**Bag palletizing robot for farm-supply depots**

**Who needs it and why**
The state farm-supply agency bags fertiliser and feed at its depots, where crews still stack by hand. It wants a floor-standing robot arm with a gripper that takes filled bags off a conveyor and stacks them on pallets. It buys under a framework tender, 150 robots a year, and measures each delivery against this page.

**What it handles**
- Woven and paper bags: 25 to 50 kg, 360 to 450 mm wide, up to 650 mm long, 100 to 180 mm thick
- Bags stay level, and turn at least 180° either way
- Width reset without tools
- No bag dropped when the electricity fails

**Performance**
- Payload 180 kg at the tool face, gripper included
- Reach 3.1 m from the turning axis
- Lays bags at 150 mm to 1.8 m above the floor, with bag centres 1.4 to 2.4 m from that axis
- Swing of at least 300°
- 400 bags an hour, two shifts a day
- Returns to within ±1 mm

**Site**
- Feet within a 1.05 m square, anchored to concrete
- At most 1,800 kg complete, for the depots' 2 t cranes
- Fork trucks collect pallets on both sides
- Unheated, dusty sheds, 0 to 40 °C
- Fenced cell; ISO 10218-1 applies

**Must connect to**
- Tool face to ISO 9409-1-125-6-M10, so that other grippers fit
- 400 V three-phase, 10 kW
- Compressed air at 6 bar
- The agency's separate control cabinet, by plugs

**Upkeep**
- Depot fitters change any motor without taking the arm off its base
- Bearings and seals in standard catalogue sizes

The designer's answer:

**What the numbers ask for**

The payload weighs 180 × 9.81 = 1.77 kN. At 400 bags an hour a cycle may last 9 s. A bag only has to move in three directions and turn about a vertical line, so four driven axes are enough.

A gantry over the same ground would span 6.2 m and put legs in the truck lanes. A six-axis arm would carry two more drives near the wrist just to hold the bag level. I choose an arm on a turning base, with linkages that keep the tool face level.

**Arm lengths and the pedestal**

The shoulder lies 260 mm ahead of the turning axis. The lower arm is 1,260 mm long, the forearm 1,450 mm, and the tool axis lies 245 mm beyond the wrist. With the arms opened to 166°, shoulder and wrist are 2,690 mm apart, so reach is 260 + 2,690 + 245 = 3,195 mm.

The opening forks sweep 469 mm below the tool face. Laying a bag at 1.8 m therefore needs the wrist at 1,800 + 469 + 240 = 2,509 mm. Standing on the floor, the shoulder would be 690 mm up, and the arm could lift the wrist only to 690 + 1,260 + 496 = 2,446 mm. A 600 mm pedestal solves that and gives the cables room to hang.

**Keeping motors off the elbow**

A forearm drive at the elbow would put 75 kg of servo and reducer there, adding 75 × 9.81 × 1.26 = 0.93 kN m to the shoulder. Both drives sit on the turret instead. One turns the lower arm. The other turns a 425 mm crank, whose rear link moves the forearm's tail.

At a peak of 12 kN m that link carries 12 / 0.425 = 28 kN with the arms square. With the arms folded to 26° its lever shrinks to 0.14 m, and it carries 86 kN. Two slimmer links and a triangular elbow plate form the parallelograms that keep the wrist level.

**Torque at full reach**

On axis 3 the payload alone asks 1.77 × 1.45 = 2.6 kN m. Forearm, wrist and links bring this to an estimated 4.6 kN m, against 4.9 rated. Axis 2 would see about 6.8 kN m, too much for the same drive. Two nested springs in a can pull with 17.8 kN at full lean, on a lever of 0.244 m. They take 4.3 kN m and leave 2.5. At a lean of 55° they pull with only 10 kN on 0.222 m, so 6.8 × sin 55° - 2.2 = 3.4 kN m remains, the most that axis 2 has to hold.

Both shoulder axes use a 5.5 kW servo and a 171:1 cycloidal reducer: 105°/s needs 17.5 × 171 = 2,990 rpm of the motor's 3,000. Twelve M16 bolts clamp each output. At 106 kN each and a friction of 0.15, on a radius of 0.1 m, they hold 19 kN m against the 12 kN m peak.

Axis 1 has the same servo at 160:1. Full load at full reach asks an estimated 7.3 kN m, against a peak of 10. Axis 4 has a 2 kW servo at 81:1, rated 620 N m. A 180 kg load of 0.8 by 0.5 m has 13.4 kg m²; reaching 220°/s in 0.3 s takes about 170 N m.

**Castings, and the one-sided foot**

At 150 a year, sand casting suits the curved hollow members, since patterns are affordable and dies are not. Base, turret, both arms, crank and rear link are ductile iron. Wrist housing, levelling links, elbow plate and motor flanges are A356 aluminium. Most of their walls are drafted by 1.5°, and bearing faces carry 3 mm of machining stock.

The lower arm is a box about 246 by 150 mm with 10 mm walls. Where windows pierce front and back, its section modulus is about 253,000 mm³, so 12 kN m gives 47 MPa. Its foot reaches the reducer on one side only. A hollow haunch leads the load across, and its corner sees an estimated 130 MPa at peak torque. That place needs a fatigue sum before release, and strain gauges on the first arm.

**Pivots without play**

Elbow, wrist and rear link turn on pairs of taper roller bearings, preloaded through shims under screwed caps. Plain bushes would be simpler, but their clearance would show at the gripper. The pins are turned and ground 42CrMo4. Lip seals keep out fertiliser dust.

Axis 1's gear pair has 0.3 mm of backlash at a radius of 135 mm. Behind the 35.6:1 reducer this is 0.3 / 135 / 35.6 × 3,195 = 0.2 mm at full reach.

**Ten lines through a turning base**

Nine cables and an air hose rise through a 90 mm tube in axis 1. Clamped close to both ends of the tube, they would take all the twist in a short run. They hang in a loop inside the pedestal instead, 275 mm below the base. Even if only the straight run of about 0.56 m twists, it sees 165 / 0.56 = 295°/m, against the lines' 360. Nothing may tie them between the clips in the base and the saddle on the turret.

**Stopping a runaway arm**

Six polyurethane blocks, each good for 2.4 kJ, stop the two shoulder axes and limit the angle between the arms. The estimated blows are 1.4 and 1.8 kJ with the drives cut. One still pushing at 12 kN m adds 12 × 26 / 171 = 1.8 kJ, too much, so the cabinet must be proved to cut it first. Axis 3 ends at 116°. At 120°, other parts would touch after 16 mm of its upper block's 26 mm travel; 4° on a radius of 171 mm give another 12 mm. Stacking needs 84° at most. On axis 1 a solid 40 mm pin meets a lug on the base. Peak torque puts 10 / 0.276 = 36 kN on it, 29.5 mm from its root, which is 170 MPa. A full-speed blow bends it, and it is then replaced.

**Holding a loose bag**

Suction leaks on woven cloth. A side clamp with a friction of 0.3 would squeeze a 50 kg bag with 820 N a side before any acceleration. Two rows of eight tines swing under the bag instead, and a pad presses it from above.

Half a bag at the tine tips, with half the pad's force, asks (245 + 148) × 0.162 = 64 N m of each fork. The cylinder gives 1,680 N × 0.088 m = 148 N m. Double-solenoid valves keep their position without current. If the air goes too, a lock in the rear end of each cylinder, closed by a spring, keeps the fork shut. The load pulls on it with 64 / 0.088 = 730 N, and it holds 1,500 N. A handwheel with right- and left-hand thread sets the width.

**Building and servicing it**

The pedestal is welded from laser-cut S235, and its seats are milled afterwards. Reducer 1 goes into the turret, and the turret onto the base. Lower arm and crank are joined and lowered between the cheeks; their reducers and motors follow from outside. Forearm, rear link, wrist, levelling links, balancer, cables and gripper come next.

All four motors unscrew from outside with the arm propped. Servos, reducers, bearings, seals, cylinders and guides are bought.

**Check against the brief**

- Payload: not shown yet. 180 kg is within the rated holding torques by only 6% on axis 3, on an estimate to be reworked from the pieces' weights. To be tested.
- Reach: met, 3,195 mm. Stack zone: met; it needs -26 to 55° of axis 2 and -3 to 84° of axis 3, all within their ranges. Swing: met, 330°, which covers pallets on both sides. Level bags: met, by the linkages. Bag turn: met, ±300°.
- Bags: met for 320 to 500 mm width and 84 to 191 mm thickness; the tine rows are 720 mm long. A bag falls about 60 mm on release. To pick one up, the tines need gaps in the conveyor every 100 mm, which the agency has yet to confirm.
- Width without tools: met, but the whole range takes 45 turns.
- Power failure: a non-return valve traps the forks' air when the compressor stops, but that air leaks away in time. The cylinders' locks then hold the forks, with 1,500 N against 730. Holding after loss of air is to be tested.
- Rate: two swings of 1.7 s, four lifts of 1 s and two fork strokes of 0.3 s make 8 s, or 450 an hour, if the pad moves during the lifts. To be tested, as is two-shift duty.
- Return within ±1 mm: to be tested; ±0.5 mm expected.
- Feet: met, 940 mm square, with eight anchor holes. The anchors' pull on the depots' concrete is still to be calculated. The rear plugs overhang to 542 mm from the axis.
- Mass: budgeted at 1,400 kg. The pieces add up to about 1,500, still under 1,800; to be weighed.
- Tool face, air and plugs: met, with six M10 on a 125 mm circle, cylinders for 6 bar and two connectors. Both shoulder axes lifting at full speed and reach would ask 8.4 + 2.5 × 1.83 = 13 kW, so the controller must limit them together. The 10 kW supply, the dust and the temperature range are to be tested.
- ISO 10218-1: to be assessed. Crank and links are open and rely on the fence.
- Motor changes, catalogue bearings and catalogue seals: met. The rear link's seals are 50 × 68 × 8 mm, as that size is seldom sold 7 mm wide.

Weak spots remain. Lifting at full speed and reach asks 4.6 × 1.83 = 8.4 kW of a 5.5 kW motor, so it must be brief. Reducer 1's rating needs its supplier's confirmation: starts at 7.3 kN m exceed its 4.0, so its life is to be worked out. The rear link's load triples as the arms fold, and nearly so as they stretch, so the life of its bearings is to be checked. Close in and low down, only the controller keeps the gripper off floor and pedestal.

design.py (build123d, millimetres) builds the pieces and their assembly, and ends with product, the parts list, where each made piece names the folder of its shop programs. Part 1 of 6:

FILE: design.py
"""Four-axis bag palletizer, 180 kg, 3.1 m, with a fork gripper, on a welded pedestal."""

import functools
import math
from typing import NamedTuple

from build123d import *


class Ring(NamedTuple):
    """Screws evenly spaced on a circle."""

    size: int
    circle: float
    count: int
    start: float = 0
    left_out: int = 0  # so many places, from the start on, have no screw

    def points(self):
        return [polar(self.circle / 2, self.start + 360 * k / self.count) for k in range(self.left_out, self.count)]


class Bearing(NamedTuple):
    bore: float
    outer: float
    width: float


class Fork(NamedTuple):
    """A pivot whose pin is tight in the middle member, with a taper roller bearing and a cap in each prong."""

    bearing: Bearing
    middle: float  # half width of the middle member
    gap: float  # half width between the prongs
    face: float  # half width over the prongs
    spigot: float  # how far a cap reaches in
    seal: Bearing
    cap: float
    cap_thick: float
    screws: Ring
    far_screws: Ring | None = None  # if the far cap's differ

    @property
    def cap_screws(self):
        """Of the near and of the far cap."""
        return self.screws, self.far_screws or self.screws

    @property
    def seat(self):
        """The middle member's bore, which the pin's leading journal passes freely."""
        return self.bearing.bore + 1


def polar(radius, angle):
    return radius * math.cos(math.radians(angle)), radius * math.sin(math.radians(angle))


# ---- Shop standards
PITCH = {3: 0.5, 4: 0.7, 5: 0.8, 6: 1, 8: 1.25, 10: 1.5, 12: 1.75, 16: 2, 20: 2.5, 24: 3}
TAP_DRILL = {3: 2.5, 4: 3.3, 5: 4.2, 6: 5, 8: 6.8, 10: 8.5, 12: 10.2, 16: 14, 20: 17.5, 24: 21}
CLEAR = {3: 3.4, 4: 4.5, 5: 5.5, 6: 6.6, 8: 9, 10: 11, 12: 13.5, 16: 17.5, 20: 22, 24: 26}
HEAD = {3: 5.5, 4: 7, 5: 8.5, 6: 10, 8: 13, 10: 16, 12: 18, 16: 24, 20: 30, 24: 36}
SINK = {4: 8, 5: 10, 6: 11, 8: 15, 10: 18, 12: 20, 16: 26}
THREAD_DEPTH = {3: 8, 4: 9, 5: 11, 6: 13, 8: 17, 10: 20, 12: 24, 16: 28}
DRILL_POINT = 140
LEAD_IN = 1
EDGE_BREAK = 0.5  # on cut edges that a hand meets
DRAFT = 1.5
STOCK = 3  # machining stock on the castings
TIGHT = 0.02  # close fits on journals and pilots, and light press fits
PIN_PRESS = 0.04  # steel pins in the iron castings, H7/r6, and in the pedestal
PRESS = 0.06  # the spring guide on its spigots
SLIP = 0.05  # spigots in their bores
MILLED = 0.12  # more play in a pilot that centres no drive
SHIM = 0.5  # under each bearing cap; its thickness is chosen at assembly to set the preload
CAGE_ROOM = {68: 60, 80: 72, 100: 90}  # by a taper roller bearing's outside: the least bore of what bears on its outer ring
SHIMS = {"Link": (CAGE_ROOM[68], 68), "Wrist": (CAGE_ROOM[80], 80), "Elbow": (CAGE_ROOM[100], 100)}  # bore and outside
NIP = 0.5  # an overhung pin ends so far short of its inner rings, so that its end plate clamps them
CORD, CORD_GROOVE = 3, (4, 2.3)  # O-rings: cord, and the groove's width and depth

# ---- Axes and links
PEDESTAL_HIGH = 600
SHOULDER = (260, 690)  # axes 2 and 3, from axis 1 and the base's underside
LOWER_ARM = 1260
FOREARM = 1450
TOOL_AXIS = 245  # axis 4, ahead of the wrist pivot
FLANGE_DROP = 240
CRANK = (-422, 50)  # the crank's pin from the shoulder, and the tail's from the elbow
LOWER_OFFSET = (-292, 170)  # the lower levelling parallelogram
UPPER_OFFSET = (360, 308)  # the upper levelling parallelogram
BALANCER_PIN = 245  # above axis 2
RANGES = {"axis 1": [-165, 165], "axis 2": [-40, 85], "axis 3": [-20, 116], "axis 4": [-300, 300]}
ARMS_APART = (-76, 64)  # the controller's limits on axis 3 less axis 2

# ---- Stops of axes 2 and 3, and the holes by which each axis is zeroed
# With 180 kg at 105 degrees a second, arm and rotor bring 1.4 kJ to a stop of axis 3 and 1.8 kJ to one of axis 2. A block takes 2.4 kJ in 26 of travel, and then bears 150 kN.
OVERRUN = 1  # degrees from a limit of the controller to its block
BUMPER, BUMPER_SCREWS, BUMPER_PLATE = (100, 50, 60), (-30, 30), 8  # a polyurethane block on a steel plate: long, wide, thick; each lies across the robot
BUMPER_ROOM = 8  # round a block, for its bulge
DOG_R, DOG_Y = (146, 196), (64, 162)  # two dogs on the lower arm and one on the crank, outside the reducers; the lane between them is the harness's
ARM_DOG, CRANK_DOG, CRANK_GUSSET = [(196, 0), (187, 58), (146, 84), (110, 84)], [(196, 0), (191, 44), (122, 44)], [(186, 6), (182, 46), (146, 72), (112, 72)]  # along the face that strikes, and behind it
DOG_ROOT = 120
AXIS_2_STOPS, AXIS_3_STOP, FAR_ANVIL_BACK = (199, 263), 190, 142  # where the faces of the blocks on the cheeks lie, in degrees up from ahead
ANVIL_R = (138, 197)  # along a block's face
DECK_STOP = (-100, 448)  # seat of the block on the deck, which the crank's heel meets
FOLD_STOP, FOLD_BACKING = (-250, 71, 11), 32  # where the crank's top meets the block in the arm's back, and its slope there
FOLD_BEVEL = [(-20, 150, -5), (22, 150, -5), (-8, 224, -3), (-20, 224, -3)]  # on the box's rear edge, for the crank while that block gives
STRETCH_RIB = (74, 44)  # across the arm's back, under the block that the forearm's tail meets: high, thick
ZERO_PIN, ZERO_DEEP = 10, 12  # a gauge pin goes through two reamed holes; the encoder then gives the rest
ZERO_POSE, ZERO_R, ZERO_IN_DOG, TURRET_ZERO_X, WRIST_ZERO_Y = 45, 175, 7, -266, -120  # axes 2 and 3 are pinned at 45 degrees, axes 1 and 4 at 0

# ---- Pivots
B32008, B32010, B32013 = Bearing(40, 68, 19), Bearing(50, 80, 20), Bearing(65, 100, 23)
LINK_PIVOT = Fork(B32008, 28, 31, 62, 3, Bearing(50, 68, 8), 96, 8, Ring(6, 82, 8, 22.5))
WRIST_PIVOT = Fork(B32010, 75, 78, 130, 6, Bearing(60, 80, 8), 114, 10, Ring(8, 96, 6))
ELBOW_SCREWS = Ring(10, 152, 8, 22.5)
PLATE_TRUNNION_SCREWS = ELBOW_SCREWS._replace(start=-ELBOW_SCREWS.start, left_out=1)  # its flat takes the first screw's place
ELBOW_PIVOT = Fork(B32013, 91, 95, 146, 8, Bearing(80, 100, 10), 180, 18, ELBOW_SCREWS, PLATE_TRUNNION_SCREWS)
BOSS_R, BOSS_WIDE = 48, 48  # bosses that hold the overhung pins
STUB_SHANK, STUB_FLANGE, STUB_FLANGE_THICK = 50, 82, 8
STUB_SCREWS = Ring(6, 67, 6)
EYE_R, EYE_WIDE, EYE_GAP = 56, 56, 4  # eyes of the levelling links
EYE_SEAL, EYE_SHOULDER = Bearing(50, 62, 7), 9
EYE_CAP, EYE_CAP_THICK, EYE_SCREWS = 104, 8, Ring(6, 88, 6)
HORN_Y = 84  # near face of the wrist's horn
ROD_Y = HORN_Y + BOSS_WIDE + EYE_GAP  # near face of the levelling rod's eyes
PLATE_Y = ROD_Y + EYE_WIDE + EYE_GAP  # near face of the elbow plate's bosses and of the turret's lug
LINK_Y = PLATE_Y + BOSS_WIDE + EYE_GAP  # near face of the levelling link's eyes

# ---- Motors and reducers
MOTOR_SQUARE, MOTOR_SPIGOT, MOTOR_SHAFT, MOTOR_SHAFT_LONG = 180, 114.3, 35, 79
MOTOR_LONG, MOTOR_SCREWS = 205, Ring(12, 200, 4, 45)
WRIST_MOTOR_SQUARE, WRIST_MOTOR_SPIGOT, WRIST_MOTOR_SHAFT, WRIST_MOTOR_SHAFT_LONG = 130, 110, 22, 55
WRIST_MOTOR_LONG, WRIST_MOTOR_SCREWS = 150, Ring(8, 145, 4, 45)
SPIGOT_DEEP, MOTOR_O_RING, WRIST_MOTOR_O_RING = 6, 125, 118
MODULE, GEAR_TEETH, PINION_TEETH = 2.5, 108, 24
PINION_ANGLE = 260
PINION_AT = polar(MODULE * (GEAR_TEETH + PINION_TEETH) / 2, PINION_ANGLE)
R1_FLANGE, R1_CASE, R1_CARRIER = 440, 375, 310  # reducer 1, hollow
R1_SEAT_Z, R1_FLANGE_Z, R1_TOP_Z = 200, 306, 340
R1_CASE_SCREWS, R1_CARRIER_SCREWS = Ring(16, 410, 16, 11.25), Ring(16, 250, 12)
R2_FLANGE, R2_CASE, R2_CARRIER = 330, 284, 245  # reducers 2 and 3
R2_OUTPUT_Y, R2_SEAT_Y, R2_FLANGE_THICK = 122, 204, 26
R2_CASE_SCREWS, R2_CARRIER_SCREWS = Ring(12, 305, 16, 11.25), Ring(16, 200, 12, 10)
R2_OUTPUT_O_RINGS, SEAL_WASHER = (165, 225), Bearing(16.7, 24, 1.5)  # on both sides of the carrier's screws, and under their heads: the joint stays dry
R4_FLANGE, R4_CASE, R4_CARRIER = 210, 172, 140  # reducer 4
R4_SEAT_Z, R4_SEAT_RIM, R4_SPIGOT_LONG = -143, 219, 22
R4_CASE_SCREWS = Ring(8, 192, 12, 15)
SUPPORT_BEARING = Bearing(100, 150, 24)  # 6020, between crank and lower arm
SUPPORT_FLOAT = 2  # its inner ring slides on the crank, so that only the two reducers locate arm and crank
GEAR_BEARING, GEAR_BEARING_Z = Bearing(120, 150, 16), 394  # 6824
PINION_BEARING, PINION_BEARING_Z = Bearing(50, 90, 20), 411  # 6210; it takes the tooth force off the motor's shaft
PINION_SEAT_Z = (PINION_BEARING_Z - 3, PINION_BEARING_Z + PINION_BEARING.width + 3)  # the outer ring floats in it
TUBE_SEAL = Bearing(100, 120, 12)
TUBE_D, TUBE_BORE, TUBE_COLLAR, TUBE_COLLAR_THICK = 100, 90, 112, 6
R1_BORE, TUBE_LAND, TUBE_O_RING = 104, 14, 98  # the tube is sealed in the carrier's bore
LINER_BORE, LINER_LONG, LINER_LIP, LINER_PLAY = 84, 30, 5, 0.2  # acetal, in both mouths of the tube
LINER_SLOTS, LINER_SLOT, FINGER_LONG, FINGER_BORE = 8, 6, 26, 86  # its fingers snap into a groove
BARB_D, BARB_LONG, BARB_GROOVE = 91, 6, (91.6, 7)  # 0.5 a side, of which frost takes 0.15
PLUG_D, PLUG_PITCH, PLUG_LONG = 16, 1.5, 10  # grease plugs, M16 x 1.5
R1_DRAIN, R1_DRAIN_WAY, R4_DRAIN_Z = (92, 0), 25, -187  # the old grease leaves under each upright reducer
R2_DRAIN_Y = 152  # and under the output end of reducers 2 and 3, so that fresh grease goes through them

# ---- Base
DRUM_R, DRUM_TOP, DRUM_CLEAR, BASE_WALL = 335, 180, 10, 14
BASE_ROOF = 26  # carries the arm's tilting moment out to the drum
NECK_R, NECK_TOP, SEAT_UNDERSIDE = 203, 228, 170
FOOT_HALF, FOOT_THICK, FOOT_CORNER = 400, 42, 105
RIB_ANGLE, RIB_THICK, RIB_TOE = 27.5, 26, 58
FOOT_BOLTS = [(sx * a, sy * b) for sx in (1, -1) for sy in (1, -1) for a, b in ((270, 335), (352, 250))]
FOOT_DOWELS, FOOT_DOWEL = [(311, -292), (311, 292)], 16  # a round and a diamond pin, which leaves their pitch 0.1 of play either way
FOOT_PIN_HEAD, FOOT_PIN_SHANK, FOOT_PIN_LEAD, FOOT_PIN_LAND = 13, (12, 18), 4, 3.5
FOOT_SPOT = 44
BOX_BACK, BOX_HALF = -430, 170
WINDOW_WIDE, WINDOW_HIGH, WINDOW_Z = 286, 106, 98
PANEL_SCREWS = [(y, z) for y in (-150, 20, 150) for z in (WINDOW_Z - 64, WINDOW_Z + 64)]
STOP_R, STOP_TOP = 276, 256

# ---- Turret
SKIRT_R, SKIRT_Z, DOME_R, DECK_Z = 250, 280, 230, 425
CHEEK_IN, CHEEK_OUT, CHEEK_R, RING_BOSS_R = 165, PLATE_Y + BOSS_WIDE, 194, 185
TOWER_TOP, TOWER_THREAD, TUBE_BOSS_TOP = 517, 18, 434
GEAR_ROOM, GEAR_ROOM_Z, GEAR_BOSS_Z, PINION_ROOM, PINION_ROOM_Z = 396, (354, 402), 392, 96, 350
CHEEK_WEB, TRAY_FLOOR = 24, 346
CABLE_HOLE = (273, 460, 84, 58)
SIDE_PLUG, SIDE_HOLES = (-34, 380), [(4, 380), (122, 380)]  # with the arms folded, the centre of mass lies between the four threads of both cheeks
STOP_BOSS_Z, STOP_BOSS_TOP, STOP_BOSS = 272, 368, (267, 0, 106, 130, 30)  # place, length, width, corner
STOP_D, STOP_LONG = 40, 46  # the stop of axis 1: a solid pin of quenched and tempered steel
STOP_SOCKET, STOP_DRIFT = 80, 12  # its seat in the turret, and the hole to drive it out
PANEL_SUNK, CHEEK_PANEL = 2, (242, 373, 146, 36)  # sunk ovals in the castings: place, length, height
BALANCER_LUG_R = 54
LUG_BEADS, LUG_BEAD_R = [((-20, 885), (150, 821)), ((-55, 842), (-13, 748))], 9  # along both edges of the levelling lug

# ---- Lower arm: rows of height, back, front, half width, corner radius
ARM_ROWS = [(165, 0, 150, 124, 24), (400, -2, 148, 123, 24), (700, -4, 150, 123, 24), (980, -8, 154, 126, 24), (1080, -28, 153, 135, 24), (1160, -66, 140, 140, 22), (1260, -102, 104, 141, 20)]
ARM_WALL, ARM_ROOM = 10, (195, 1125)
ARM_FOOT_R, ARM_FOOT_IN, HUB_FACE = 142, 72, 130
ARM_FORK_R = 112
ARM_THROAT = [(-190, 1150, -20), (-30, 1125, -30), (114, 1062, -30), (175, 870, -10), (175, 1400, -20), (-190, 1400, -20)]
ARM_WINDOWS, ARM_BACK_WINDOWS, ARM_WINDOW = (400, 900), (400, 700), (140, 90)  # the lower one and those at the back
ARM_CABLE_WAY = (75, 63, 90, 48)
ARM_PANEL = (87, 200, 56, 34)
# A hollow haunch leads the box into its foot, before the crank's hub: its outline and its core from the side and from the front, and its run up the inside of the near wall
HAUNCH = [(10, 166, -20), (114, 10, -60), (146, -60, -5), (146, 190, -5), (10, 190, -5)], [(-100, -24, -5), (-76, -24, -1), (-76, 10, -90), (38, 166, -10), (38, 180, -4), (-100, 180, -4)]
HAUNCH_CORE = [(34, 172, -20), (92, 84, -14), (124, 84, -14), (124, 230, -4), (34, 230, -4)], [(-90, 84, -14), (-50, 84, -14), (10, 168, -20), (10, 230, -4), (-90, 230, -1)]
HAUNCH_INSIDE = [(-130, 180, -2), (-88, 180, -1), (-90, 215, -60), (-116, 420, -2), (-130, 420, -2)]

# ---- Forearm: rows of length, underside, top, half width, corner radius
FOREARM_ROWS = [(-422, -4, 104, 56, 12), (-340, 12, 145, 57, 14), (-240, 42, 190, 64, 18), (-150, 56, 218, 78, 20), (-60, 52, 230, 86, 20), (120, 50, 230, 87, 20), (330, 52, 223, 85, 20),
                (560, 42, 210, 81, 20), (740, 30, 188, 77, 20), (970, 8, 151, 72, 20), (1190, -16, 114, 71, 18), (1380, -43, 75, 70, 16), (1450, -54, 55, 70, 14)]
FOREARM_WALL, FOREARM_ROOM = 9, (-335, 1398)
TAIL_R, ELBOW_BOSS_R, ELBOW_HUB_R, TIP_R = 62, 98, 52, 62
FOREARM_WINDOWS = [(438, 131, 60, 60, 0), (752, 103, 170, 42, -5), (1116, 55, 104, 40, -9)]  # place, length, height, slope
TAIL_SLOT = [(-520, 170, -10), (-520, -60, -10), (-205, -60, -10), (-262, 40, -30), (-365, 135, -30), (-420, 170, -30)]
TIP_CABLE_WAY = (1310, 0, 100, 56)
FOREARM_PANEL = (16, 162, 130, 36)

# ---- Crank and links
CRANK_FLANGE_R, CRANK_FLANGE_IN, CRANK_BARREL_R, CRANK_HOLLOW = 138, 84, 78, (66, 116, 156)
CRANK_THREAD = 27  # for the reducer's screws
CRANK_HEEL = 22  # from the pin to its heel's rear edge, at the stop
CRANK_PAD_HOLES = [(-54, 42), (-48, -34), (64, 10)]  # for a counterweight, from the pin
REAR_LINK_R, REAR_LINK_BOW, REAR_LINK_WIDE, REAR_LINK_KNEE = 60, 118, 140, 250
REAR_LINK_HALF, REAR_LINK_WEB, REAR_LINK_RIM = 25, 16, 22
SHANK_WIDE, SHANK_THICK, SHANK_WEB, SHANK_RIM = 84, 36, 16, 17  # levelling link and rod
HUB_R, HUB_Y, HUB_SEAL = 66, 168, Bearing(60, 72, 8)  # the elbow plate's hub
TRUNNION_FLAT = HUB_R  # on the far elbow cap, from its axis: room for the levelling rod while the upper stop of axis 3 gives

# ---- Wrist
WRIST_BOSS_R, DECK_R, DECK_TOP, DECK_UNDER, WRIST_PAD_Z = 68, 152, -88, -120, -75
BRACKET_SCREWS = [(133, -74), (133, -48)]
WRIST_PLUGS, WRIST_PLUG_Z, WRIST_PLUG_DEEP, WRIST_PLUG_SUNK = (-28, 28), -100, 126, 5  # grease in, and air out
HORN_PANEL, HORN_WEB = [(124, 76, -14), (215, -62, -20), (356, -62, -20), (356, 232, -14), (306, 244, -20)], 10

# ---- Pedestal
PEDESTAL_WIDE, PEDESTAL_TOP, PEDESTAL_OPENING = 900, 25, 580  # the opening reaches out past the base's clips, so that the harness hangs clear of its edge
SEAT_SUNK, SEAT_FROM = 1, 120  # the four seats of the feet are milled flat after welding
PEDESTAL_UNDER = PEDESTAL_HIGH + SEAT_SUNK - PEDESTAL_TOP
SIDE_THICK, LEG_WIDE, APRON_HIGH, GUSSET = 10, 190, 110, 25
LEG_HEEL = 20  # a leg's inner edges stay square so high, at the sole's weld
SOLE_WIDE, SOLE_THICK, SOLE_OUT, ANCHOR, ANCHORS = 230, 20, 20, 22, [(-40, 50), (50, -40)]  # two M20 floor anchors a leg

# ---- Connector plate and battery board
PANEL_WIDE, PANEL_HIGH, PANEL_THICK = 326, 148, 4
INLETS, INLET_CUT, INLET_SCREWS = [(-72, 33), (-72, -33)], (82, 35), (103, 32)  # heavy-duty connector, size 16B: power, signals
CODING = {"power": -30, "signals": 30}  # where each has its coding key
AIR_INLET, BULKHEAD_D, EARTH_STUD = (26, -25), 16, (26, 36)
BOARD_AT, BOARD_WIDE, BOARD_HIGH, BOARD_THICK, BOARD_LIFT = (98, 0), 76, 72, 1.6, 10
HATCH, HATCH_CUT, HATCH_SCREWS = (92, 104), (80, 76), (70, 92)  # the battery board comes out on it, with the controller on
BOARD_PLUG, BOARD_CELL, CELL_PEGS = (0, -28), (0, 19), (-8.475, 8.475)  # holder for a 3.6 V lithium cell, ER17335
BOARD_HOLES = [(x, y) for x in (-33, 33) for y in (-31, 31)]

# ---- Gears, flanges and rings of the drives
GEAR_Z, GEAR_WIDE, GEAR_BORE, GEAR_PILOT, BACKLASH = 356, 25, 106, 130, 0.15
GEAR_SCREWS = Ring(8, 180, 6)  # a driver passes the gear's bearing, which is pressed on first
PINION_WIDE, PINION_SHOULDER, PINION_SLEEVE, PINION_LONG = 29, 53, 49.5, 150
KEYS = {MOTOR_SHAFT: (10, 8, 50, 5), WRIST_MOTOR_SHAFT: (6, 6, 32, 3.5), 25: (8, 7, 50, 4), 20: (6, 6, 25, 3.5)}  # DIN 6885: wide, high, long, depth in the shaft
MOTOR_Y, MOTOR_FLANGE_D, COLLAR_THICK, FLANGE_PILOT, FLANGE_WALL = 285, 266, 6, 258, 28
FLANGE_PLUG, RING_THICK, RING_BORE = (0, 108), 20, MOTOR_FLANGE_D + 1
FAR_FLANGE_FLAT = MOTOR_SQUARE / 2 + 2  # above axis 3: room for the levelling link while the forward stop of axis 2 gives
FAR_FLANGE_WALL, FAR_FLANGE_PLUG = 43, (108, 0)  # the grease room ends short of that flat, and the plug lies beside the motor
RING_JACKS = Ring(8, R2_CASE_SCREWS.circle, 2, 135)
R4_FLANGE_THICK, R4_OUTPUT_Z, R4_CARRIER_SCREWS = 25, -218, Ring(8, 102, 12, 15)
TOOL_FLANGE_D, TOOL_PILOT, TOOL_SCREWS, TOOL_DOWEL = 160, 80, Ring(10, 125, 6, 30), 10  # ISO 9409-1-125-6-M10
TOOL_DOWEL_AT = (TOOL_SCREWS.circle / 2, 0)  # midway between two threads
RECESS = 3
STUB_LAND = BOSS_WIDE + EYE_GAP + EYE_SHOULDER  # from an overhung pin's flange to its shoulder
STUB_JOURNAL = 2 * B32008.width
END_PLATE, END_WASHER, END_THICK, END_SCREW = 46, 56, 8, 10  # the most that may bear on the small face of a 32008 and a 32010
CAGE_STEP = 2  # the pins are stepped down to the same, so far from those faces
PULLER = 16  # thread in both ends of a fork's pin, to draw it in and out
HUB_SEAT_Y, HUB_SPACER = HUB_Y + HUB_SEAL.width + 2, 20

# ---- Balancer
BALANCER_Y = -(CHEEK_OUT - BOSS_WIDE + STUB_LAND + STUB_JOURNAL / 2)
EYE_BEARING, EYE_THICK, CLIP_GROOVE = Bearing(40, 68, STUB_JOURNAL), 50, (71, 2.65)
CAN_D, CAN_WALL, CAN_LONG, CAN_TOP = 219, 8, 810, 55  # its top lies 55 under the elbow
CAN_RING_BORE, CAN_RING_HIGH, CAN_END_THICK = 184, 30, 20
CAN_TUBE_LONG = CAN_LONG - 2 * (CAN_RING_HIGH + CAN_END_THICK)
CAN_BEVEL = 5  # at both ends of the tube; the welds fill it
CAN_SCREWS = Ring(10, 200, 12, 15)
TOP_EYE_R, TOP_EYE_SCREWS, VENT = 60, [(-43, 0), (43, 0)], (0, 60, 4)
ROD_EYE_R, ROD_EYE_HIGH, ROD_EYE_TOP = 46, 90, 76
ROD_D, ROD_PITCH, ROD_IN_EYE = 30, 2, 30  # the eye's thread is M30 x 2 on the full rod, with a run-out and no relief
ROD_Z, ROD_LONG = BALANCER_PIN + ROD_EYE_HIGH - ROD_IN_EYE, 815  # its lower end, and from there to the tray's shoulder
ROD_THREAD, ROD_END, ROD_NUT_THREAD = 20, 58, 32  # the tray's end
EYE_NUT_ACROSS, EYE_NUT_LONG = 41, 58  # it locks the eye, and holds the springs' preload against the floor until the balancer hangs
GUIDE_D, GUIDE_WALL, GUIDE_TOP = 92, 4, 410  # a tube inside the inner spring, against buckling
GUIDE_SEAT, GUIDE_SPIGOT, GUIDE_CONE = 85, 25, 20
ROD_BUSH, WIPER = Bearing(ROD_D, 34, 40), Bearing(ROD_D, 38, 5)
TRAY_D, TRAY_THICK, SEAT_STEP = 182, 16, 8
SPRINGS = {"outer": (178, 22, 15, 765), "inner": (128, 16, 21, 730)}  # outside, wire, active coils, free length: 17.8 kN at full lean
SPRING_SEAT_Z = LOWER_ARM - CAN_TOP - CAN_LONG + CAN_END_THICK
TRAY_Z = ROD_Z + ROD_LONG  # where the rod's upper shoulder bears
SPRING_LONG = TRAY_Z + 2 * SEAT_STEP - SPRING_SEAT_Z
BALANCER_STROKE = 250

# ---- Hose bracket on the wrist
BRACKET_THICK, BRACKET_X, BRACKET_Z, BRACKET_OUT = 4, (120, 290), (-86, -8), 62
BRACKET_Y = 4 - WRIST_PIVOT.face
BULKHEADS = [(212, 40), (254, 40)]  # along x, out from the cheek

# ---- Gripper, from the middle of the tool flange's face
MOUNT_WIDE, MOUNT_LONG, MOUNT_THICK = 264, 280, 20
BEAM_X, BEAM_WIDE, BEAM_HIGH, BEAM_LONG, BEAM_PORTS = 112, 40, 60, 800, (-9, 9)
RISER_HIGH, RISER_SCREWS = 40, (-120, -40, 40, 120)
BEAM_TOP = RECESS - MOUNT_THICK - RISER_HIGH
BEAM_Z = BEAM_TOP - BEAM_HIGH / 2
RAIL_Y, RAIL_LONG, RAIL_HOLES, GUIDE_HIGH, BLOCK_HOLES = 260, 280, (-120, -60, 0, 60, 120), 28, 26  # profile rail, size 15
BLOCKS_Y, BLOCK_LONG, BLOCK_SINK, RAIL_THREAD = (160, 265), 61, 5, 13  # two blocks a rail take the bag's side load as a couple
CARRIAGE_TOP = BEAM_TOP - BEAM_HIGH - GUIDE_HIGH
CARRIAGE_HALF, CARRIAGE_Y, CARRIAGE_THICK, CARRIAGE_NOTCH = 190, (125, 300), 12, (48, 232)
CARRIAGE_UNDER = CARRIAGE_TOP - CARRIAGE_THICK
SPREAD = 90  # how far the handwheel moves each carriage out: bags 320 to 500 wide
PILLOW_WIDE, PILLOW_HIGH, PILLOW_THICK, PILLOW_SCREWS, B6004 = 80, 60, 25, (-31, 31), Bearing(20, 42, 12)
SHAFT_Y, SHAFT_Z, SHAFT_D = 190, CARRIAGE_UNDER - PILLOW_HIGH / 2, 25
SHAFT_SHOULDER = CARRIAGE_HALF - PILLOW_THICK + 1  # from the shaft's middle
FORK_OPEN = 45
LEVER_X, LEVER_THICK, LEVER_HUB, LEVER_BAR, LEVER_LONG = 193, 20, 28, 18, 196
BAR_LONG, BAR_WIDE, BAR_THICK, BARS_DOWN = 730, 25, 20, (88, 180)
TINES, TINE_PITCH, TINE_WIDE, TINE_THICK, TINE_BEND, TINE_DOWN, TINE_REACH = 8, 100, 20, 10, 20, (74, 226), 162
TINE_X = [TINE_PITCH * (k - (TINES - 1) / 2) for k in range(TINES)]
FORK_CRANK, FORK_CRANK_LEAN, FORK_CRANK_THICK, FORK_CRANK_GAP, FORK_PIN = 90, 31, 10, 20, 12
TRUNNION = (278, CARRIAGE_TOP + 42)  # of the fork cylinder
TRUNNION_X, TRUNNION_BLOCK, TRUNNION_BUSH = 40, (40, 60, 15), Bearing(16, 18, 15)
CYLINDER_D, CYLINDER_LONG, CYLINDER_NOSE = 72, 165, 13
FORK_LOCK = (22, 60)  # the lock in the cylinder's rear end: diameter, and reach down from the axis
SCREW_AT, SCREW_D, SCREW_LEAD, SCREW_JOURNAL = (-172, -80), 16, 2, 12
NUT_Y, NUT_BODY, NUT_SCREWS, NUT_BRACKET = 240, 26, Ring(5, 36, 4, 45), (46, 20)
SCREW_PLATE_THICK, SCREW_BUSH, THRUST_WASHER = 12, Bearing(12, 14, 12), Bearing(12.2, 24, 1.5)
SCREW_PLAY, SCREW_FLOAT, WHEEL_PIN = 0.1, 2, 4  # the screw is located in the handwheel's plate, and floats in the other
HANGER_X, HANGER_WIDE, HANGER_THICK, HANGER_Y, HANGER_FOOT = 110, 60, 8, 173, 48
GUARD_LONG, GUARD_Z, GUARD_THICK, GUARD_SCREWS = 610, (-358, -280), 5, (-300, -336)
PAD_LONG, PAD_WIDE, PAD_THICK, PAD_STROKE = 400, 140, 5, 125  # presses bags 85 to 205 thick
PAD_CYLINDER, PAD_CYLINDER_SCREWS, PAD_SCREWS = (93, 42, PAD_STROKE + 38), (70, 26), (70, 22)
PAD_PORT, THROTTLE_LONG = 9.73, 30  # G1/8, with a throttle in each
VALVE_AT, VALVE_SCREWS, VALVE_HIGH = (-15, 112), (-24, 24), 18

# ---- Rubber grommets that grip the cables
GROMMET_THICK, GROMMET_GRIP, GROMMET_SLIT = 12, 1, 0.6
POWER_D, WRIST_POWER_D, SIGNAL_D, AIR_D, HOSE_D, LEAD_D, EARTH_D = 20, 12, 8, 10, 8, 4, 5
IN_CHEEK = {"power 1": (-21, 7), "power 2": (4, 10), "encoder 1": (-10, -16), "encoder 2": (25, -7)}  # the far cheek uses the second and the fourth
CHEEK_GROMMET_Y, ARM_GROMMET_Z = 222, 179
SLEEVE_D, MOTOR_SLEEVE_D = 25, 32  # spiral wrap: round the wrist's four lines where they are clamped on each side of axis 2, and round the two of motor 1
TIP_BUNDLE_WAY, TIP_BUNDLE_Y = (76, 22), 8
TIP_GROMMET_Z, TIP_SLOPE = 85, 12

# ---- Clamps of the harness, on both sides of each joint, but for the two screws under the forearm
SQUEEZE = 1  # each clamp is at least so much smaller than what lies in it
CLIPS = {"Power clip": 42, "Cable clip": 24, "Wrist clip": 22}  # packed tight, the power cables measure 44, the signal lines and the sleeve 25, the wrist's lines 23
POWER_CLIP, BUNDLE_CLIP, SMALL_CLIP = CLIPS.values()
CLIP_WIDE, CLIP_BAND, CLIP_TAIL, CLIP_OUT, CLIP_POST = 15, 2.8, 2, 9, 26  # rubber-lined P-clips, on cast posts
BASE_CLIP_X, WRIST_CLIP = -270, (128, 16)  # where the cables' middle lies
HAUNCH_CLIP, HAUNCH_CLIP_TURN, HAUNCH_POST = (-28, -34), -30, 6  # on the haunch's slope, from its head under the cable way
LINES = {"power 1": POWER_D, "power 2": POWER_D, "power 3": POWER_D, "power 4": WRIST_POWER_D, **{f"encoder {k}": SIGNAL_D for k in range(1, 5)}, "signals": SIGNAL_D, "air": AIR_D, "sleeve": SLEEVE_D}
# Acetal saddles with a groove for each line: three inside the arms, screwed from outside, and one on a ridge of the turret's deck
SADDLE, SADDLE_SCREWS, SADDLE_SEAT, SADDLE_THREAD = (76, 28, 20), (-30, 30), 14, 19
IN_SADDLE = {"encoder 4": -18, "power 4": -6, "air": 7, "signals": 18}
ARM_SADDLE_X, FOREARM_SADDLE_X, FOREARM_SADDLE_SLOPE = 73, 720, 5
DECK_SADDLE_AT, DECK_SADDLE_SLOPE, DECK_SADDLE_Y, DECK_SADDLE_HIGH = (158, 468), 15, (-62, 106), 38
DECK_SADDLE_SCREWS, DECK_SADDLE_THREAD, SADDLE_WASHER = (-52, 52, 96), 15, Bearing(6.4, 18, 1.6)
ON_DECK = {"power 1": -35, "encoder 1": -19, "power 2": -3, "encoder 2": 13, "sleeve": 32, "power 3": 69, "encoder 3": 85}


# ======================================================================== Features
NEAR, FAR, UP, DOWN, FRONT, BACK = (0, -1, 0), (0, 1, 0), (0, 0, 1), (0, 0, -1), (1, 0, 0), (-1, 0, 0)
FLOOR = (Align.CENTER, Align.CENTER, Align.MIN)
CEILING = (Align.CENTER, Align.CENTER, Align.MAX)


def facing(way, x=0, y=0, z=0):
    """A place on a face that looks that way."""
    return Location(Plane((x, y, z), x_dir=FAR if way[0] else FRONT, z_dir=way))


def standing(way, x=0, y=0, z=0):
    """The same on an upright face, with Y up."""
    return Location(Plane((x, y, z), x_dir=Vector(UP).cross(Vector(way)), z_dir=way))


def both_sides(x, z, half):
    return [facing(NEAR, x, -half, z), facing(FAR, x, half, z)]


def spread(places, ring):
    return [place * Pos(*point) for place in places for point in ring.points()]


def turned(profile):
    """A solid of revolution about Z from (radius, height) or (radius, height, fillet)."""
    with BuildPart() as part:
        with BuildSketch(Plane.XZ) as section:
            Polygon(*[p[:2] for p in profile], align=None)
            for p in profile:
                if len(p) > 2:
                    fillet(section.vertices().sort_by_distance((p[0], p[1], 0))[0], p[2])
        revolve(axis=Axis.Z)
    return part.part


def point_height(d):
    return d / 2 / math.tan(math.radians(DRILL_POINT / 2))


def drilled(d, depth):
    add(turned([(0, 0), (d / 2, 0), (d / 2, -depth), (0, -depth - point_height(d))]), mode=Mode.SUBTRACT)


def through(d, depth):
    Cylinder(d / 2, depth, align=CEILING, mode=Mode.SUBTRACT)


def tapped(size, depth=None):
    """A blind thread, drilled three pitches deeper."""
    depth, core = depth or THREAD_DEPTH[size], TAP_DRILL[size]
    deep = depth + 3 * PITCH[size]
    add(turned([(0, 0), (size / 2, 0), (size / 2, -depth), (core / 2, -depth), (core / 2, -deep), (0, -deep - point_height(core))]), mode=Mode.SUBTRACT)


def counterbored(size, depth, sink=None):
    through(CLEAR[size], depth)
    through(SINK[size], sink or size + 0.5)


def bored(d, depth, lead=LEAD_IN):
    """A seat with a lead-in."""
    add(turned([(0, 0), (d / 2 + lead, 0), (d / 2, -lead), (d / 2, -depth), (0, -depth)]), mode=Mode.SUBTRACT)


def o_ring_groove(bore):
    """In a face, for an O-ring of that bore."""
    middle, (wide, deep) = (bore + CORD) / 2, CORD_GROOVE
    add(turned([(middle - wide / 2, 0), (middle + wide / 2, 0), (middle + wide / 2, -deep), (middle - wide / 2, -deep)]), mode=Mode.SUBTRACT)


def milled_flat(d, distance, angle, foot, top):
    """On a round of that diameter about Z, looking toward the angle, with its upper edge broken."""
    with BuildSketch(Plane.XZ.rotated((0, 0, angle)), mode=Mode.PRIVATE) as section:
        Polygon((distance, foot), (d, foot), (d, top), (distance - EDGE_BREAK, top), (distance, top - EDGE_BREAK), align=None)
    extrude(section.sketch, amount=d / 2, both=True, mode=Mode.SUBTRACT)


def countersunk(size, thick):
    """For ISO 10642."""
    sink, bore = 1.12 * size, CLEAR[size] / 2
    add(turned([(0, 0), (sink, 0), (bore, bore - sink), (bore, -thick), (0, -thick)]), mode=Mode.SUBTRACT)


def faced(d, high=STOCK + 1):
    """Takes the stock off a round pad."""
    Cylinder(d / 2, high, align=FLOOR, mode=Mode.SUBTRACT)


def broken_rim(d):
    """Breaks the outer edge of a faced boss of that diameter."""
    add(turned([(d / 2 - EDGE_BREAK, 0), (d / 2 + 1, 0), (d / 2 + 1, -EDGE_BREAK - 1)]), mode=Mode.SUBTRACT)


def outline(nodes):
    """A smooth outline, anticlockwise, round bosses (x, y, radius) and corners (x, y, -fillet)."""
    count, runs = len(nodes), []
    for (xa, ya, ra), (xb, yb, rb) in zip(nodes, nodes[1:] + nodes[:1]):
        ra, rb = max(ra, 0), max(rb, 0)
        out = math.atan2(yb - ya, xb - xa) - math.acos((ra - rb) / math.hypot(xb - xa, yb - ya))
        normal = Vector(math.cos(out), math.sin(out))
        runs.append([Vector(xa, ya) + normal * ra, Vector(xb, yb) + normal * rb, Vector(-normal.Y, normal.X)])
    for k, (_, _, r) in enumerate(nodes):
        if r < 0:
            back = -r * math.tan(math.radians(runs[k - 1][2].get_angle(runs[k][2])) / 2)
            runs[k - 1][1] -= runs[k - 1][2] * back
            runs[k][0] += runs[k][2] * back
    with BuildSketch() as sketch:
        with BuildLine():
            for k, (start, end, way) in enumerate(runs):
                Line(start, end)
                TangentArc(end, runs[(k + 1) % count][0], tangent=way)
        make_face()
    return sketch.face()


def disc(x, y, radius):
    with BuildSketch() as sketch:
        with Locations((x, y)):
            Circle(radius)
    return sketch.face()


def slot(x, y, long, wide, slope=0):
    if long == wide:
        return disc(x, y, wide / 2)
    with BuildSketch() as sketch:
        with Locations((x, y)):
            SlotOverall(long, wide, rotation=slope)
    return sketch.face()


def oblong(x, y, long, wide, corner):
    with BuildSketch() as sketch:
        with Locations((x, y)):
            RectangleRounded(long, wide, corner)
    return sketch.face()


def block(face, z0, z1, edge=(0, 0), parting=None, draft=DRAFT):
    """A cast body over a face, from z0 to z1, widest at the parting, with its lower and upper edges rounded."""
    parting = min(max((z0 + z1) / 2 if parting is None else parting, z0), z1)
    face = face if face.normal_at().Z > 0 else -face
    with BuildPart() as part:
        for end, radius in zip((z0, z1), edge):
            if end != parting:
                with BuildPart(mode=Mode.PRIVATE) as half:
                    extrude(face, amount=abs(end - parting), taper=draft)
                    if radius:
                        fillet(half.edges().group_by(Axis.Z)[-1], radius)
                add((half.part if end > parting else half.part.mirror(Plane.XY)).moved(Pos(0, 0, parting)))
    return part.part


def slab(face, y0, y1, edge=0, parting=None, draft=DRAFT):
    """The same across the robot: the face is drawn in x and z."""
    edge = edge[::-1] if isinstance(edge, tuple) else (edge, edge)
    return block(face, -y1, -y0, edge, None if parting is None else -parting, draft).moved(Plane.XZ.location)


def smooth(rows, at):
    """The row at any length, on curves that never overshoot the given rows."""
    steps = [b[0] - a[0] for a, b in zip(rows, rows[1:])]
    rates = [[(v - u) / h for u, v in zip(a, b)] for a, b, h in zip(rows, rows[1:], steps)]
    slopes = [rates[0], *([2 * p * q / (p + q) if p * q > 0 else 0 for p, q in zip(a, b)] for a, b in zip(rates, rates[1:])), rates[-1]]
    k = max(i for i in range(len(steps)) if rows[i][0] <= at or i == 0)
    t, h = (at - rows[k][0]) / steps[k], steps[k]
    return [(1 + 2 * t) * (1 - t) ** 2 * a + t * (1 - t) ** 2 * h * p + t * t * (3 - 2 * t) * b + t * t * (t - 1) * h * q for a, b, p, q in zip(rows[k], rows[k + 1], slopes[k], slopes[k + 1])]


def beam(rows, upright=False, wall=0, span=None, count=24):
    """A flowing box beam through rows, along X or upright, drafted from y = 0; with a wall, the room inside."""
    first, last = span or (rows[0][0], rows[-1][0])
    sections = []
    for k in range(count):
        at, low, high, half, corner = smooth(rows, first + (last - first) * k / (count - 1))
        low, high, half, corner = low + wall, high - wall, half - wall, max(corner - wall, 6)
        fall = lean(half)
        with BuildSketch() as section:
            Polygon((0, low), (half, low + fall), (half, high - fall), (0, high), (-half, high - fall), (-half, low + fall), align=None)
            fillet([v for v in section.vertices() if abs(v.X) > 1], corner)
        plane = Plane((0, 0, at), x_dir=NEAR, z_dir=UP) if upright else Plane((at, 0, 0), x_dir=FAR, z_dir=FRONT)
        sections.append(plane * section.face().outer_wire())
    return Solid.make_loft(sections)


def pocket(face, floor, mouth, radius=5):
    """The sand for a sunk panel, from its floor at y = floor out to y = mouth."""
    return slab(face, *sorted((floor, mouth)), (radius, 0) if floor < mouth else (0, radius), mouth, 4)


def fork_seats(pivot, x, z):
    """Bores and cap screws of both prongs."""
    with Locations(*both_sides(x, z, pivot.face)):
        bored(pivot.bearing.outer, pivot.face)
    for mouth, ring_of_screws in zip(both_sides(x, z, pivot.face), pivot.cap_screws):
        with Locations(*spread([mouth], ring_of_screws)):
            tapped(ring_of_screws.size)


def pin_seat(pivot, x, z, pad):
    """Faces and bore of a fork's middle member."""
    with Locations(*both_sides(x, z, pivot.middle)):
        faced(pad)
        bored(pivot.seat, pivot.middle)


def stub_seat(x, z, y, way):
    """A boss for an overhung pin, from y on across its width; the pin's flange looks that way."""
    flange = facing(way, x, y + BOSS_WIDE * (way == FAR), z)
    with Locations(facing(NEAR, x, y, z), facing(FAR, x, y + BOSS_WIDE, z)):
        faced(2 * BOSS_R + 4)
    with Locations(flange):
        bored(STUB_SHANK, BOSS_WIDE)
    with Locations(*spread([flange], STUB_SCREWS)):
        tapped(STUB_SCREWS.size)


def stub_boss(x, z, y):
    return slab(disc(x, z, BOSS_R), y - STOCK, y + BOSS_WIDE + STOCK, 2)


def sunk_oval(oval, face):
    """The sand for a shallow oval in a near face at y = face."""
    return pocket(slot(*oval), face + PANEL_SUNK, face - 2, 1)


def zero_hole(depth=None):
    """Reamed for the gauge pin: through that depth, or blind."""
    if depth:
        through(ZERO_PIN, depth)
    else:
        drilled(ZERO_PIN, ZERO_DEEP)


def about_shoulder(angle):
    """Turns X up to that angle, about Y."""
    return Rot(0, -angle, 0)


def lean(run):
    """What the draft takes over that run."""
    return run * math.tan(math.radians(DRAFT))


def rim(radius, run):
    """Across the face of a drafted boss, which lies that far from its widest."""
    return round(2 * (radius - lean(run)), 1)


def stop_seat(angle, way, side):
    """From the shoulder, a block's seat on a drafted anvil. The block's face lies at that angle, and looks toward larger (way +1) or smaller ones."""
    seat = Plane((sum(DOG_R) / 2, side * sum(DOG_Y) / 2, 0), x_dir=FRONT, z_dir=(0, -side * lean(1), way)).location
    return about_shoulder(angle) * seat * Pos(0, 0, -BUMPER[2]) * Rot(0, 0, 90)


def anvil_corners(angle, way):
    """Both ends of that seat, where the anvil is widest."""
    behind = BUMPER[2] / math.cos(math.radians(DRAFT)) - lean(ANVIL_ROOT - sum(DOG_Y) / 2)
    ends = [(about_shoulder(angle) * Pos(r, 0, -way * behind)).position for r in ANVIL_R[::-way]]
    return [(SHOULDER[0] + p.X, SHOULDER[1] + p.Z, -2) for p in ends]


def anvil_outline(side):
    """The near anvil carries both blocks of axis 2, the far one the upper block of axis 3."""
    if side < 0:
        return outline([*anvil_corners(AXIS_2_STOPS[0], -1), *anvil_corners(AXIS_2_STOPS[1], 1)])
    back = [(*(a + b for a, b in zip(SHOULDER, polar(r, FAR_ANVIL_BACK))), -4) for r in (DOG_R[0] + 4, CHEEK_R - 10)]
    return outline([*back, *anvil_corners(AXIS_3_STOP, 1)])


def anvil(side):
    return slab(anvil_outline(side), *sorted((side * (DOG_Y[0] - 1), side * ANVIL_ROOT)), parting=side * ANVIL_ROOT)


def dog(shape, angle, way, side, inner=DOG_Y[0]):
    """Its face lies at that angle, and its body toward larger (way +1) or smaller ones. Beyond the hub's face it keeps outside the reducer."""
    ahead = lean(sum(DOG_Y) / 2 - inner)
    face = outline([(x, way * (z - ahead), -3) for x, z in [(DOG_ROOT, shape[0][1]), *shape][::way]])
    body = slab(face, *sorted((side * inner, side * DOG_Y[1])), parting=0)
    return (body - pocket(disc(0, 0, DOG_R[0] + 2), side * (HUB_FACE - 4), side * (DOG_Y[1] + 1), 2)).moved(about_shoulder(angle))


def dog_zero(side):
    x, z = polar(ZERO_R, ZERO_DOGS[side] + ZERO_IN_DOG)
    return facing((0, side, 0), x, side * DOG_Y[1], z)


def bumper_holes(seats):
    return [seat * Pos(x, 0, 0) for seat in seats for x in BUMPER_SCREWS]


def clip_screw(clip, d=BUNDLE_CLIP):
    return clip * Pos(d / 2 + CLIP_OUT, 0, 0)


def clip_round(middle, d=BUNDLE_CLIP):
    """A clip's place, from that of the cables' middle: they run along its Y, and its tail points along X."""
    return middle * Pos(0, 0, -d / 2 - CLIP_BAND)

def clip_post(clip, long, d=BUNDLE_CLIP):
    return block(disc(0, 0, CLIP_POST / 2 + lean(long)), -long, 0, (0, 2), -long).moved(clip_screw(clip, d))


def saddle_pad(seat):
    """The flat inside a wall that a saddle stands on."""
    return block(oblong(0, 0, SADDLE[0] + 6, SADDLE[2] + 8, 4), -SADDLE_SEAT, -4, draft=0).moved(seat)


def saddle_holes(seats):
    return [seat * Pos(x, 0, 0) for seat in seats for x in SADDLE_SCREWS]


def saddle_screw_holes(seats):
    with Locations(*saddle_holes(seats)):
        countersunk(6, SADDLE_SEAT)
        faced(2.24 * 6, 1)


ANVIL_ROOT, RING_BOSS_ROOT = CHEEK_IN + 20, CHEEK_IN + 25
BOSS_RIM, EYE_RIM, CHEEK_RIM = rim(BOSS_R, BOSS_WIDE / 2), rim(EYE_R, EYE_WIDE / 2), rim(RING_BOSS_R, CHEEK_OUT - RING_BOSS_ROOT)
WRIST_RIM, CRANK_RIM = rim(WRIST_BOSS_R, (WRIST_PIVOT.face - WRIST_PIVOT.gap - STOCK) / 2), rim(CRANK_FLANGE_R, HUB_FACE - CRANK_FLANGE_IN)
FOREARM_RIMS = [(face, rim(r, half)) for at, half, r in ((CRANK, LINK_PIVOT.face, TAIL_R), ((0, 0), ELBOW_PIVOT.middle, ELBOW_BOSS_R - 8), ((FOREARM, 0), WRIST_PIVOT.middle, TIP_R)) for face in both_sides(*at, half)]
HUB_RIMS = {y: rim(HUB_R, abs(PLATE_Y + BOSS_WIDE / 2 - y)) for y in (HUB_Y, CHEEK_OUT)}
BACK_DOG, FRONT_DOG = (angle + limit + way * OVERRUN for angle, limit, way in zip(AXIS_2_STOPS, RANGES["axis 2"], (-1, 1)))
CRANK_DOG_ANGLE = AXIS_3_STOP + RANGES["axis 3"][1] + OVERRUN
ZERO_DOGS = {-1: FRONT_DOG, 1: CRANK_DOG_ANGLE}
CHEEK_ZERO = {side: tuple(a + b for a, b in zip(SHOULDER, polar(ZERO_R, angle + ZERO_IN_DOG - ZERO_POSE))) for side, angle in ZERO_DOGS.items()}
CHEEK_ZERO_HOLES = [facing((0, side, 0), x, side * CHEEK_OUT, z) for side, (x, z) in CHEEK_ZERO.items()]
DECK_SEAT = Pos(DECK_STOP[0], 0, DECK_STOP[1]) * Rot(0, 0, 90)
TURRET_BUMPERS = [DECK_SEAT, *[Pos(SHOULDER[0], 0, SHOULDER[1]) * stop_seat(*stop) for stop in ((AXIS_2_STOPS[0], -1, -1), (AXIS_2_STOPS[1], 1, -1), (AXIS_3_STOP, 1, 1))]]
FOLD_SEAT = about_shoulder(-ARMS_APART[1] - OVERRUN) * Pos(FOLD_STOP[0], 0, FOLD_STOP[1]) * Rot(0, FOLD_STOP[2], 0) * facing(DOWN, z=BUMPER[2]) * Rot(0, 0, 90)
STRETCHED_TAIL = (Pos(0, 0, LOWER_ARM) * about_shoulder(OVERRUN - ARMS_APART[0]) * Pos(CRANK[0], 0, CRANK[1])).position
STRETCH_SEAT = facing(BACK, STRETCHED_TAIL.X + TAIL_R + BUMPER[2], 0, STRETCHED_TAIL.Z)
ARM_BUMPERS = [FOLD_SEAT, STRETCH_SEAT]
BASE_CLIPS = {d: facing(DOWN, BASE_CLIP_X, y, WINDOW_Z - down) * Rot(0, 0, turn) for d, (y, down), turn in zip((POWER_CLIP, BUNDLE_CLIP), INLETS, (90, -90))}
DECK_SADDLE = Pos(DECK_SADDLE_AT[0], 0, DECK_SADDLE_AT[1]) * Rot(0, DECK_SADDLE_SLOPE, 0)
DECK_SADDLE_HOLES = [DECK_SADDLE * Pos(0, y, 0) for y in DECK_SADDLE_SCREWS]
HAUNCH_FOOT, HAUNCH_HEAD = (Vector(ARM_CABLE_WAY[0], y, z) for y, z, _ in HAUNCH[1][2:4])
HAUNCH_CLIP_AT = Plane(HAUNCH_HEAD, x_dir=BACK, z_dir=(HAUNCH_HEAD - HAUNCH_FOOT).cross(Vector(FRONT))).location * Pos(*HAUNCH_CLIP, HAUNCH_POST) * Rot(0, 0, HAUNCH_CLIP_TURN)
WRIST_CLIP_AT = facing(NEAR, WRIST_CLIP[0], HORN_Y + 8, WRIST_CLIP[1]) * Rot(0, 0, 180)
WRIST_CLIP_Y = WRIST_CLIP_AT.position.Y - SMALL_CLIP / 2 - CLIP_BAND
ARM_SADDLES = [facing(FAR, ARM_SADDLE_X, smooth(ARM_ROWS, z)[3] - 0.3, z) for z in ARM_WINDOWS]
FOREARM_SADDLE = Pos(FOREARM_SADDLE_X, 0, smooth(FOREARM_ROWS, FOREARM_SADDLE_X)[1] + 1) * Rot(0, FOREARM_SADDLE_SLOPE, 0) * facing(DOWN) * Rot(0, 0, -90)


# ======================================================================== Castings
def base_rib():
    """A rib along X, from the drum's shoulder down to the foot's edge."""
    root, toe = DRUM_R - 18, FOOT_HALF / math.cos(math.radians(RIB_ANGLE)) - 7
    with BuildPart() as rib:
        for z, end, thick in ((-STOCK, toe - 0.5, 3), (DRUM_CLEAR, toe, 4), (RIB_TOE, toe - 1.5, 1.5), (DRUM_TOP + 2, DRUM_R - 7, -5)):
            with BuildSketch(Plane.XY.offset(z)):
                with Locations(((root + end) / 2 - 2, 0)):
                    RectangleRounded(end - root + 4, RIB_THICK + thick, 5)
        loft(ruled=True)
    return rib.part


@functools.cache
def base_skin():
    root, toe = polar(DRUM_R - 20, RIB_ANGLE - 1), (FOOT_HALF, FOOT_HALF * math.tan(math.radians(RIB_ANGLE - 1)))
    foot = outline([(*root, -10), (*toe, -8), (FOOT_HALF, FOOT_HALF, -FOOT_CORNER), (*toe[::-1], -8), (*root[::-1], -10)])
    with BuildPart() as skin:
        add(turned([(0, DRUM_CLEAR), (DRUM_R, DRUM_CLEAR), (DRUM_R - 5, DRUM_TOP + 4, 16), (NECK_R + 3, DRUM_TOP + 18, 12), (NECK_R, NECK_TOP + STOCK), (0, NECK_TOP + STOCK)]))
        add(block(oblong(BOX_BACK + 100 - 2 * STOCK, 0, 200, 2 * BOX_HALF, 14), DRUM_CLEAR, DRUM_TOP + 3, (0, 8), DRUM_CLEAR))
        with PolarLocations(0, 4):
            add(block(foot, -STOCK, FOOT_THICK, (0, 6), DRUM_CLEAR))
        for angle in (RIB_ANGLE, 90 - RIB_ANGLE, 90 + RIB_ANGLE):
            with Locations(Rot(0, 0, angle), Rot(0, 0, -angle)):
                add(base_rib())
        add(block(oblong(-STOP_R, 0, 84, 76, 8), DRUM_TOP, STOP_TOP, (0, 5), DRUM_TOP))
        add(block(slot(-STOP_R, 0, 104, 44, 90), DRUM_TOP, STOP_TOP + 3, (0, 5), DRUM_TOP))
    return skin.part


@functools.cache
def base_room():
    """The hollow under the drum and the connector box."""
    inner = DRUM_R - BASE_WALL
    with BuildPart() as room:
        add(turned([(0, -10), (inner + 1, -10), (inner - 5, DRUM_TOP + 4 - BASE_ROOF, 16), (NECK_R, SEAT_UNDERSIDE - STOCK), (0, SEAT_UNDERSIDE - STOCK)]))
        add(block(oblong(BOX_BACK + 100 + BASE_WALL - 4, 0, 200, 2 * (BOX_HALF - BASE_WALL), 8), -10, DRUM_TOP - BASE_WALL, (0, 6), -10))
        add(block(oblong(-STOP_R, 0, 50, 44, 8), DRUM_TOP - 30, STOP_TOP - 18, (0, 6), DRUM_TOP - 30))
        for d, middle in BASE_CLIPS.items():
            add(clip_post(clip_round(middle, d), DRUM_TOP - clip_round(middle, d).position.Z, d), mode=Mode.SUBTRACT)
    return room.part


def base_window(long=40):
    return block(oblong(0, 0, WINDOW_WIDE, WINDOW_HIGH, 16), -30, long, parting=long).moved(facing(BACK, BOX_BACK, 0, WINDOW_Z))


def base_recess():
    """The cored start of the carrier's recess and of the cable tube's bore."""
    recess, bore = R1_CARRIER / 2 - STOCK, TUBE_D / 2 - STOCK
    return turned([(0, SEAT_UNDERSIDE - 10), (bore - 2, SEAT_UNDERSIDE - 10), (bore, R1_SEAT_Z + STOCK), (recess - 1, R1_SEAT_Z + STOCK), (recess, NECK_TOP + 10), (0, NECK_TOP + 10)])


def make_base():
    with BuildPart() as base:
        add(base_skin())
        for hollow in (base_room(), base_window(), base_recess()):
            add(hollow, mode=Mode.SUBTRACT)
        split(bisect_by=Plane.XY, keep=Keep.TOP)
        with Locations((0, 0, NECK_TOP)):
            faced(2 * NECK_R + 4)
            bored(R1_CARRIER, NECK_TOP - R1_SEAT_Z)
        with Locations((0, 0, R1_SEAT_Z)):
            through(TUBE_COLLAR + 1, TUBE_COLLAR_THICK)
            through(TUBE_D, 40)
        with Locations(*spread([facing(DOWN, z=SEAT_UNDERSIDE)], R1_CARRIER_SCREWS)):
            faced(SINK[16])
            through(CLEAR[16], 40)
        with Locations((*R1_DRAIN, R1_SEAT_Z)):
            through(R1_DRAIN_WAY, 40)
        with Locations(*[clip_screw(clip_round(middle, d), d) for d, middle in BASE_CLIPS.items()]):
            tapped(6)
        with Locations((TURRET_ZERO_X, 0, STOP_TOP + 3)):
            zero_hole()
        with Locations(*[(x, y, FOOT_THICK - 1) for x, y in FOOT_BOLTS]):
            faced(FOOT_SPOT)
            through(CLEAR[24], FOOT_THICK)
        with Locations(*[facing(DOWN, x, y) for x, y in FOOT_DOWELS]):
            bored(FOOT_DOWEL, FOOT_THICK)
        with Locations(facing(BACK, BOX_BACK, 0, WINDOW_Z)):
            Box(2 * BOX_HALF + 10, DRUM_TOP + 20, 12, align=FLOOR, mode=Mode.SUBTRACT)
        with Locations(*[facing(BACK, BOX_BACK, y, z) for y, z in PANEL_SCREWS]):
            tapped(6, 8)
    return base.part


def stop_boss():
    return block(oblong(*STOP_BOSS), STOP_BOSS_Z - STOCK, STOP_BOSS_TOP, (0, 8), TRAY_FLOOR)


def deck_ridge():
    """The deck's saddle stands on its sloping top."""
    (x, z), half, fall = DECK_SADDLE_AT, SADDLE[2] / 2 + 5, math.tan(math.radians(DECK_SADDLE_SLOPE))
    face = outline([(x - half - 6, DECK_Z - 6, -1), (x + half + 2, DECK_Z - 6, -1), (x + half, z - half * fall, -3), (x - half, z + half * fall, -3)])
    return slab(face, DECK_SADDLE_Y[0] - 1, DECK_SADDLE_Y[1] + 1, draft=0)


@functools.cache
def turret_skin():
    sx, sz = SHOULDER
    lug = (sx + LOWER_OFFSET[0], sz + LOWER_OFFSET[1])
    cheek = outline([(-66, 334, -30), (120, 322, -200), (345, 314, -110), (418, 450, -200), (sx, sz, CHEEK_R), (90, 590, -120), (90, DECK_Z + 4, -30), (-66, DECK_Z + 4, -30)])
    bridge = outline([(120, 330, -20), (335, 322, -90), (390, DECK_Z - 2, -20), (120, DECK_Z - 2, -20)])
    balancer_lug = outline([(sx - 130, sz + 128, -10), (sx + 130, sz + 128, -10), (sx + 62, sz + 185, -60), (sx, sz + BALANCER_PIN, BALANCER_LUG_R), (sx - 62, sz + 185, -60)])
    web = outline([(-24, DECK_Z - 20, -10), (150, DECK_Z - 20, -10), (210, sz + 172, -10), (110, sz + 160, -200), (*lug, BOSS_R - 6), (-30, sz + 70, -150)])
    dome = turned([(0, SKIRT_Z), (SKIRT_R, SKIRT_Z, 4), (SKIRT_R - 1, SKIRT_Z + 44, 16), (DOME_R + 1, SKIRT_Z + 58, 10), (DOME_R - 2, DECK_Z, 22), (TUBE_SEAL.outer / 2 + 9, DECK_Z, 5),
                   (TUBE_SEAL.outer / 2 + 8, TUBE_BOSS_TOP + STOCK), (0, TUBE_BOSS_TOP + STOCK)])
    cheeks = [slab(cheek, *sorted((side * CHEEK_IN, side * (CHEEK_OUT - 3))), (8, 22)[::side], side * (CHEEK_IN + 20)) for side in (-1, 1)]
    rings = [slab(disc(sx, sz, RING_BOSS_R), *sorted((side * RING_BOSS_ROOT, side * (CHEEK_OUT + STOCK))), 2, side * CHEEK_IN) for side in (-1, 1)]
    lugs = [slab(balancer_lug, -CHEEK_OUT + 5, -PLATE_Y - 3, 5), stub_boss(sx, sz + BALANCER_PIN, -CHEEK_OUT),
            slab(web, PLATE_Y + 16, CHEEK_OUT - 10, 4), slab(outline([(*lug, 18), (sx - 150, sz + 88, 24)]), PLATE_Y + 3, CHEEK_OUT - 14, 8), stub_boss(*lug, PLATE_Y)]
    beads = [slab(outline([(*end, LUG_BEAD_R) for end in bead]), PLATE_Y + 6, PLATE_Y + BOSS_WIDE / 2, (6, 0), CHEEK_OUT) for bead in LUG_BEADS]
    tower = [block(oblong(*PINION_AT, MOTOR_SQUARE - 12, MOTOR_SQUARE - 40, 24), DECK_Z - 40, TOWER_TOP - 15, parting=0),
             block(oblong(*PINION_AT, MOTOR_SQUARE + 4, MOTOR_SQUARE + 2, 18), TOWER_TOP - 26, TOWER_TOP + STOCK, (6, 0))]
    zero_tab = block(oblong(-SKIRT_R - 6, 0, 44, 30, 6), SKIRT_Z + 4, SKIRT_Z + 26, (3, 3))
    with BuildPart() as skin:
        add([dome, slab(bridge, -CHEEK_IN - 20, CHEEK_IN + 20), *cheeks, *rings])
        add([*lugs, *beads, *tower, stop_boss(), zero_tab])
        add([block(oblong(DECK_STOP[0] - 12, 0, BUMPER[1] + 30, BUMPER[0] + 12, 6), DECK_Z - 4, DECK_STOP[1], (0, 2), DECK_Z - 4), deck_ridge()])
        add(sunk_oval(CHEEK_PANEL, 3 - CHEEK_OUT), mode=Mode.SUBTRACT)
    return skin.part
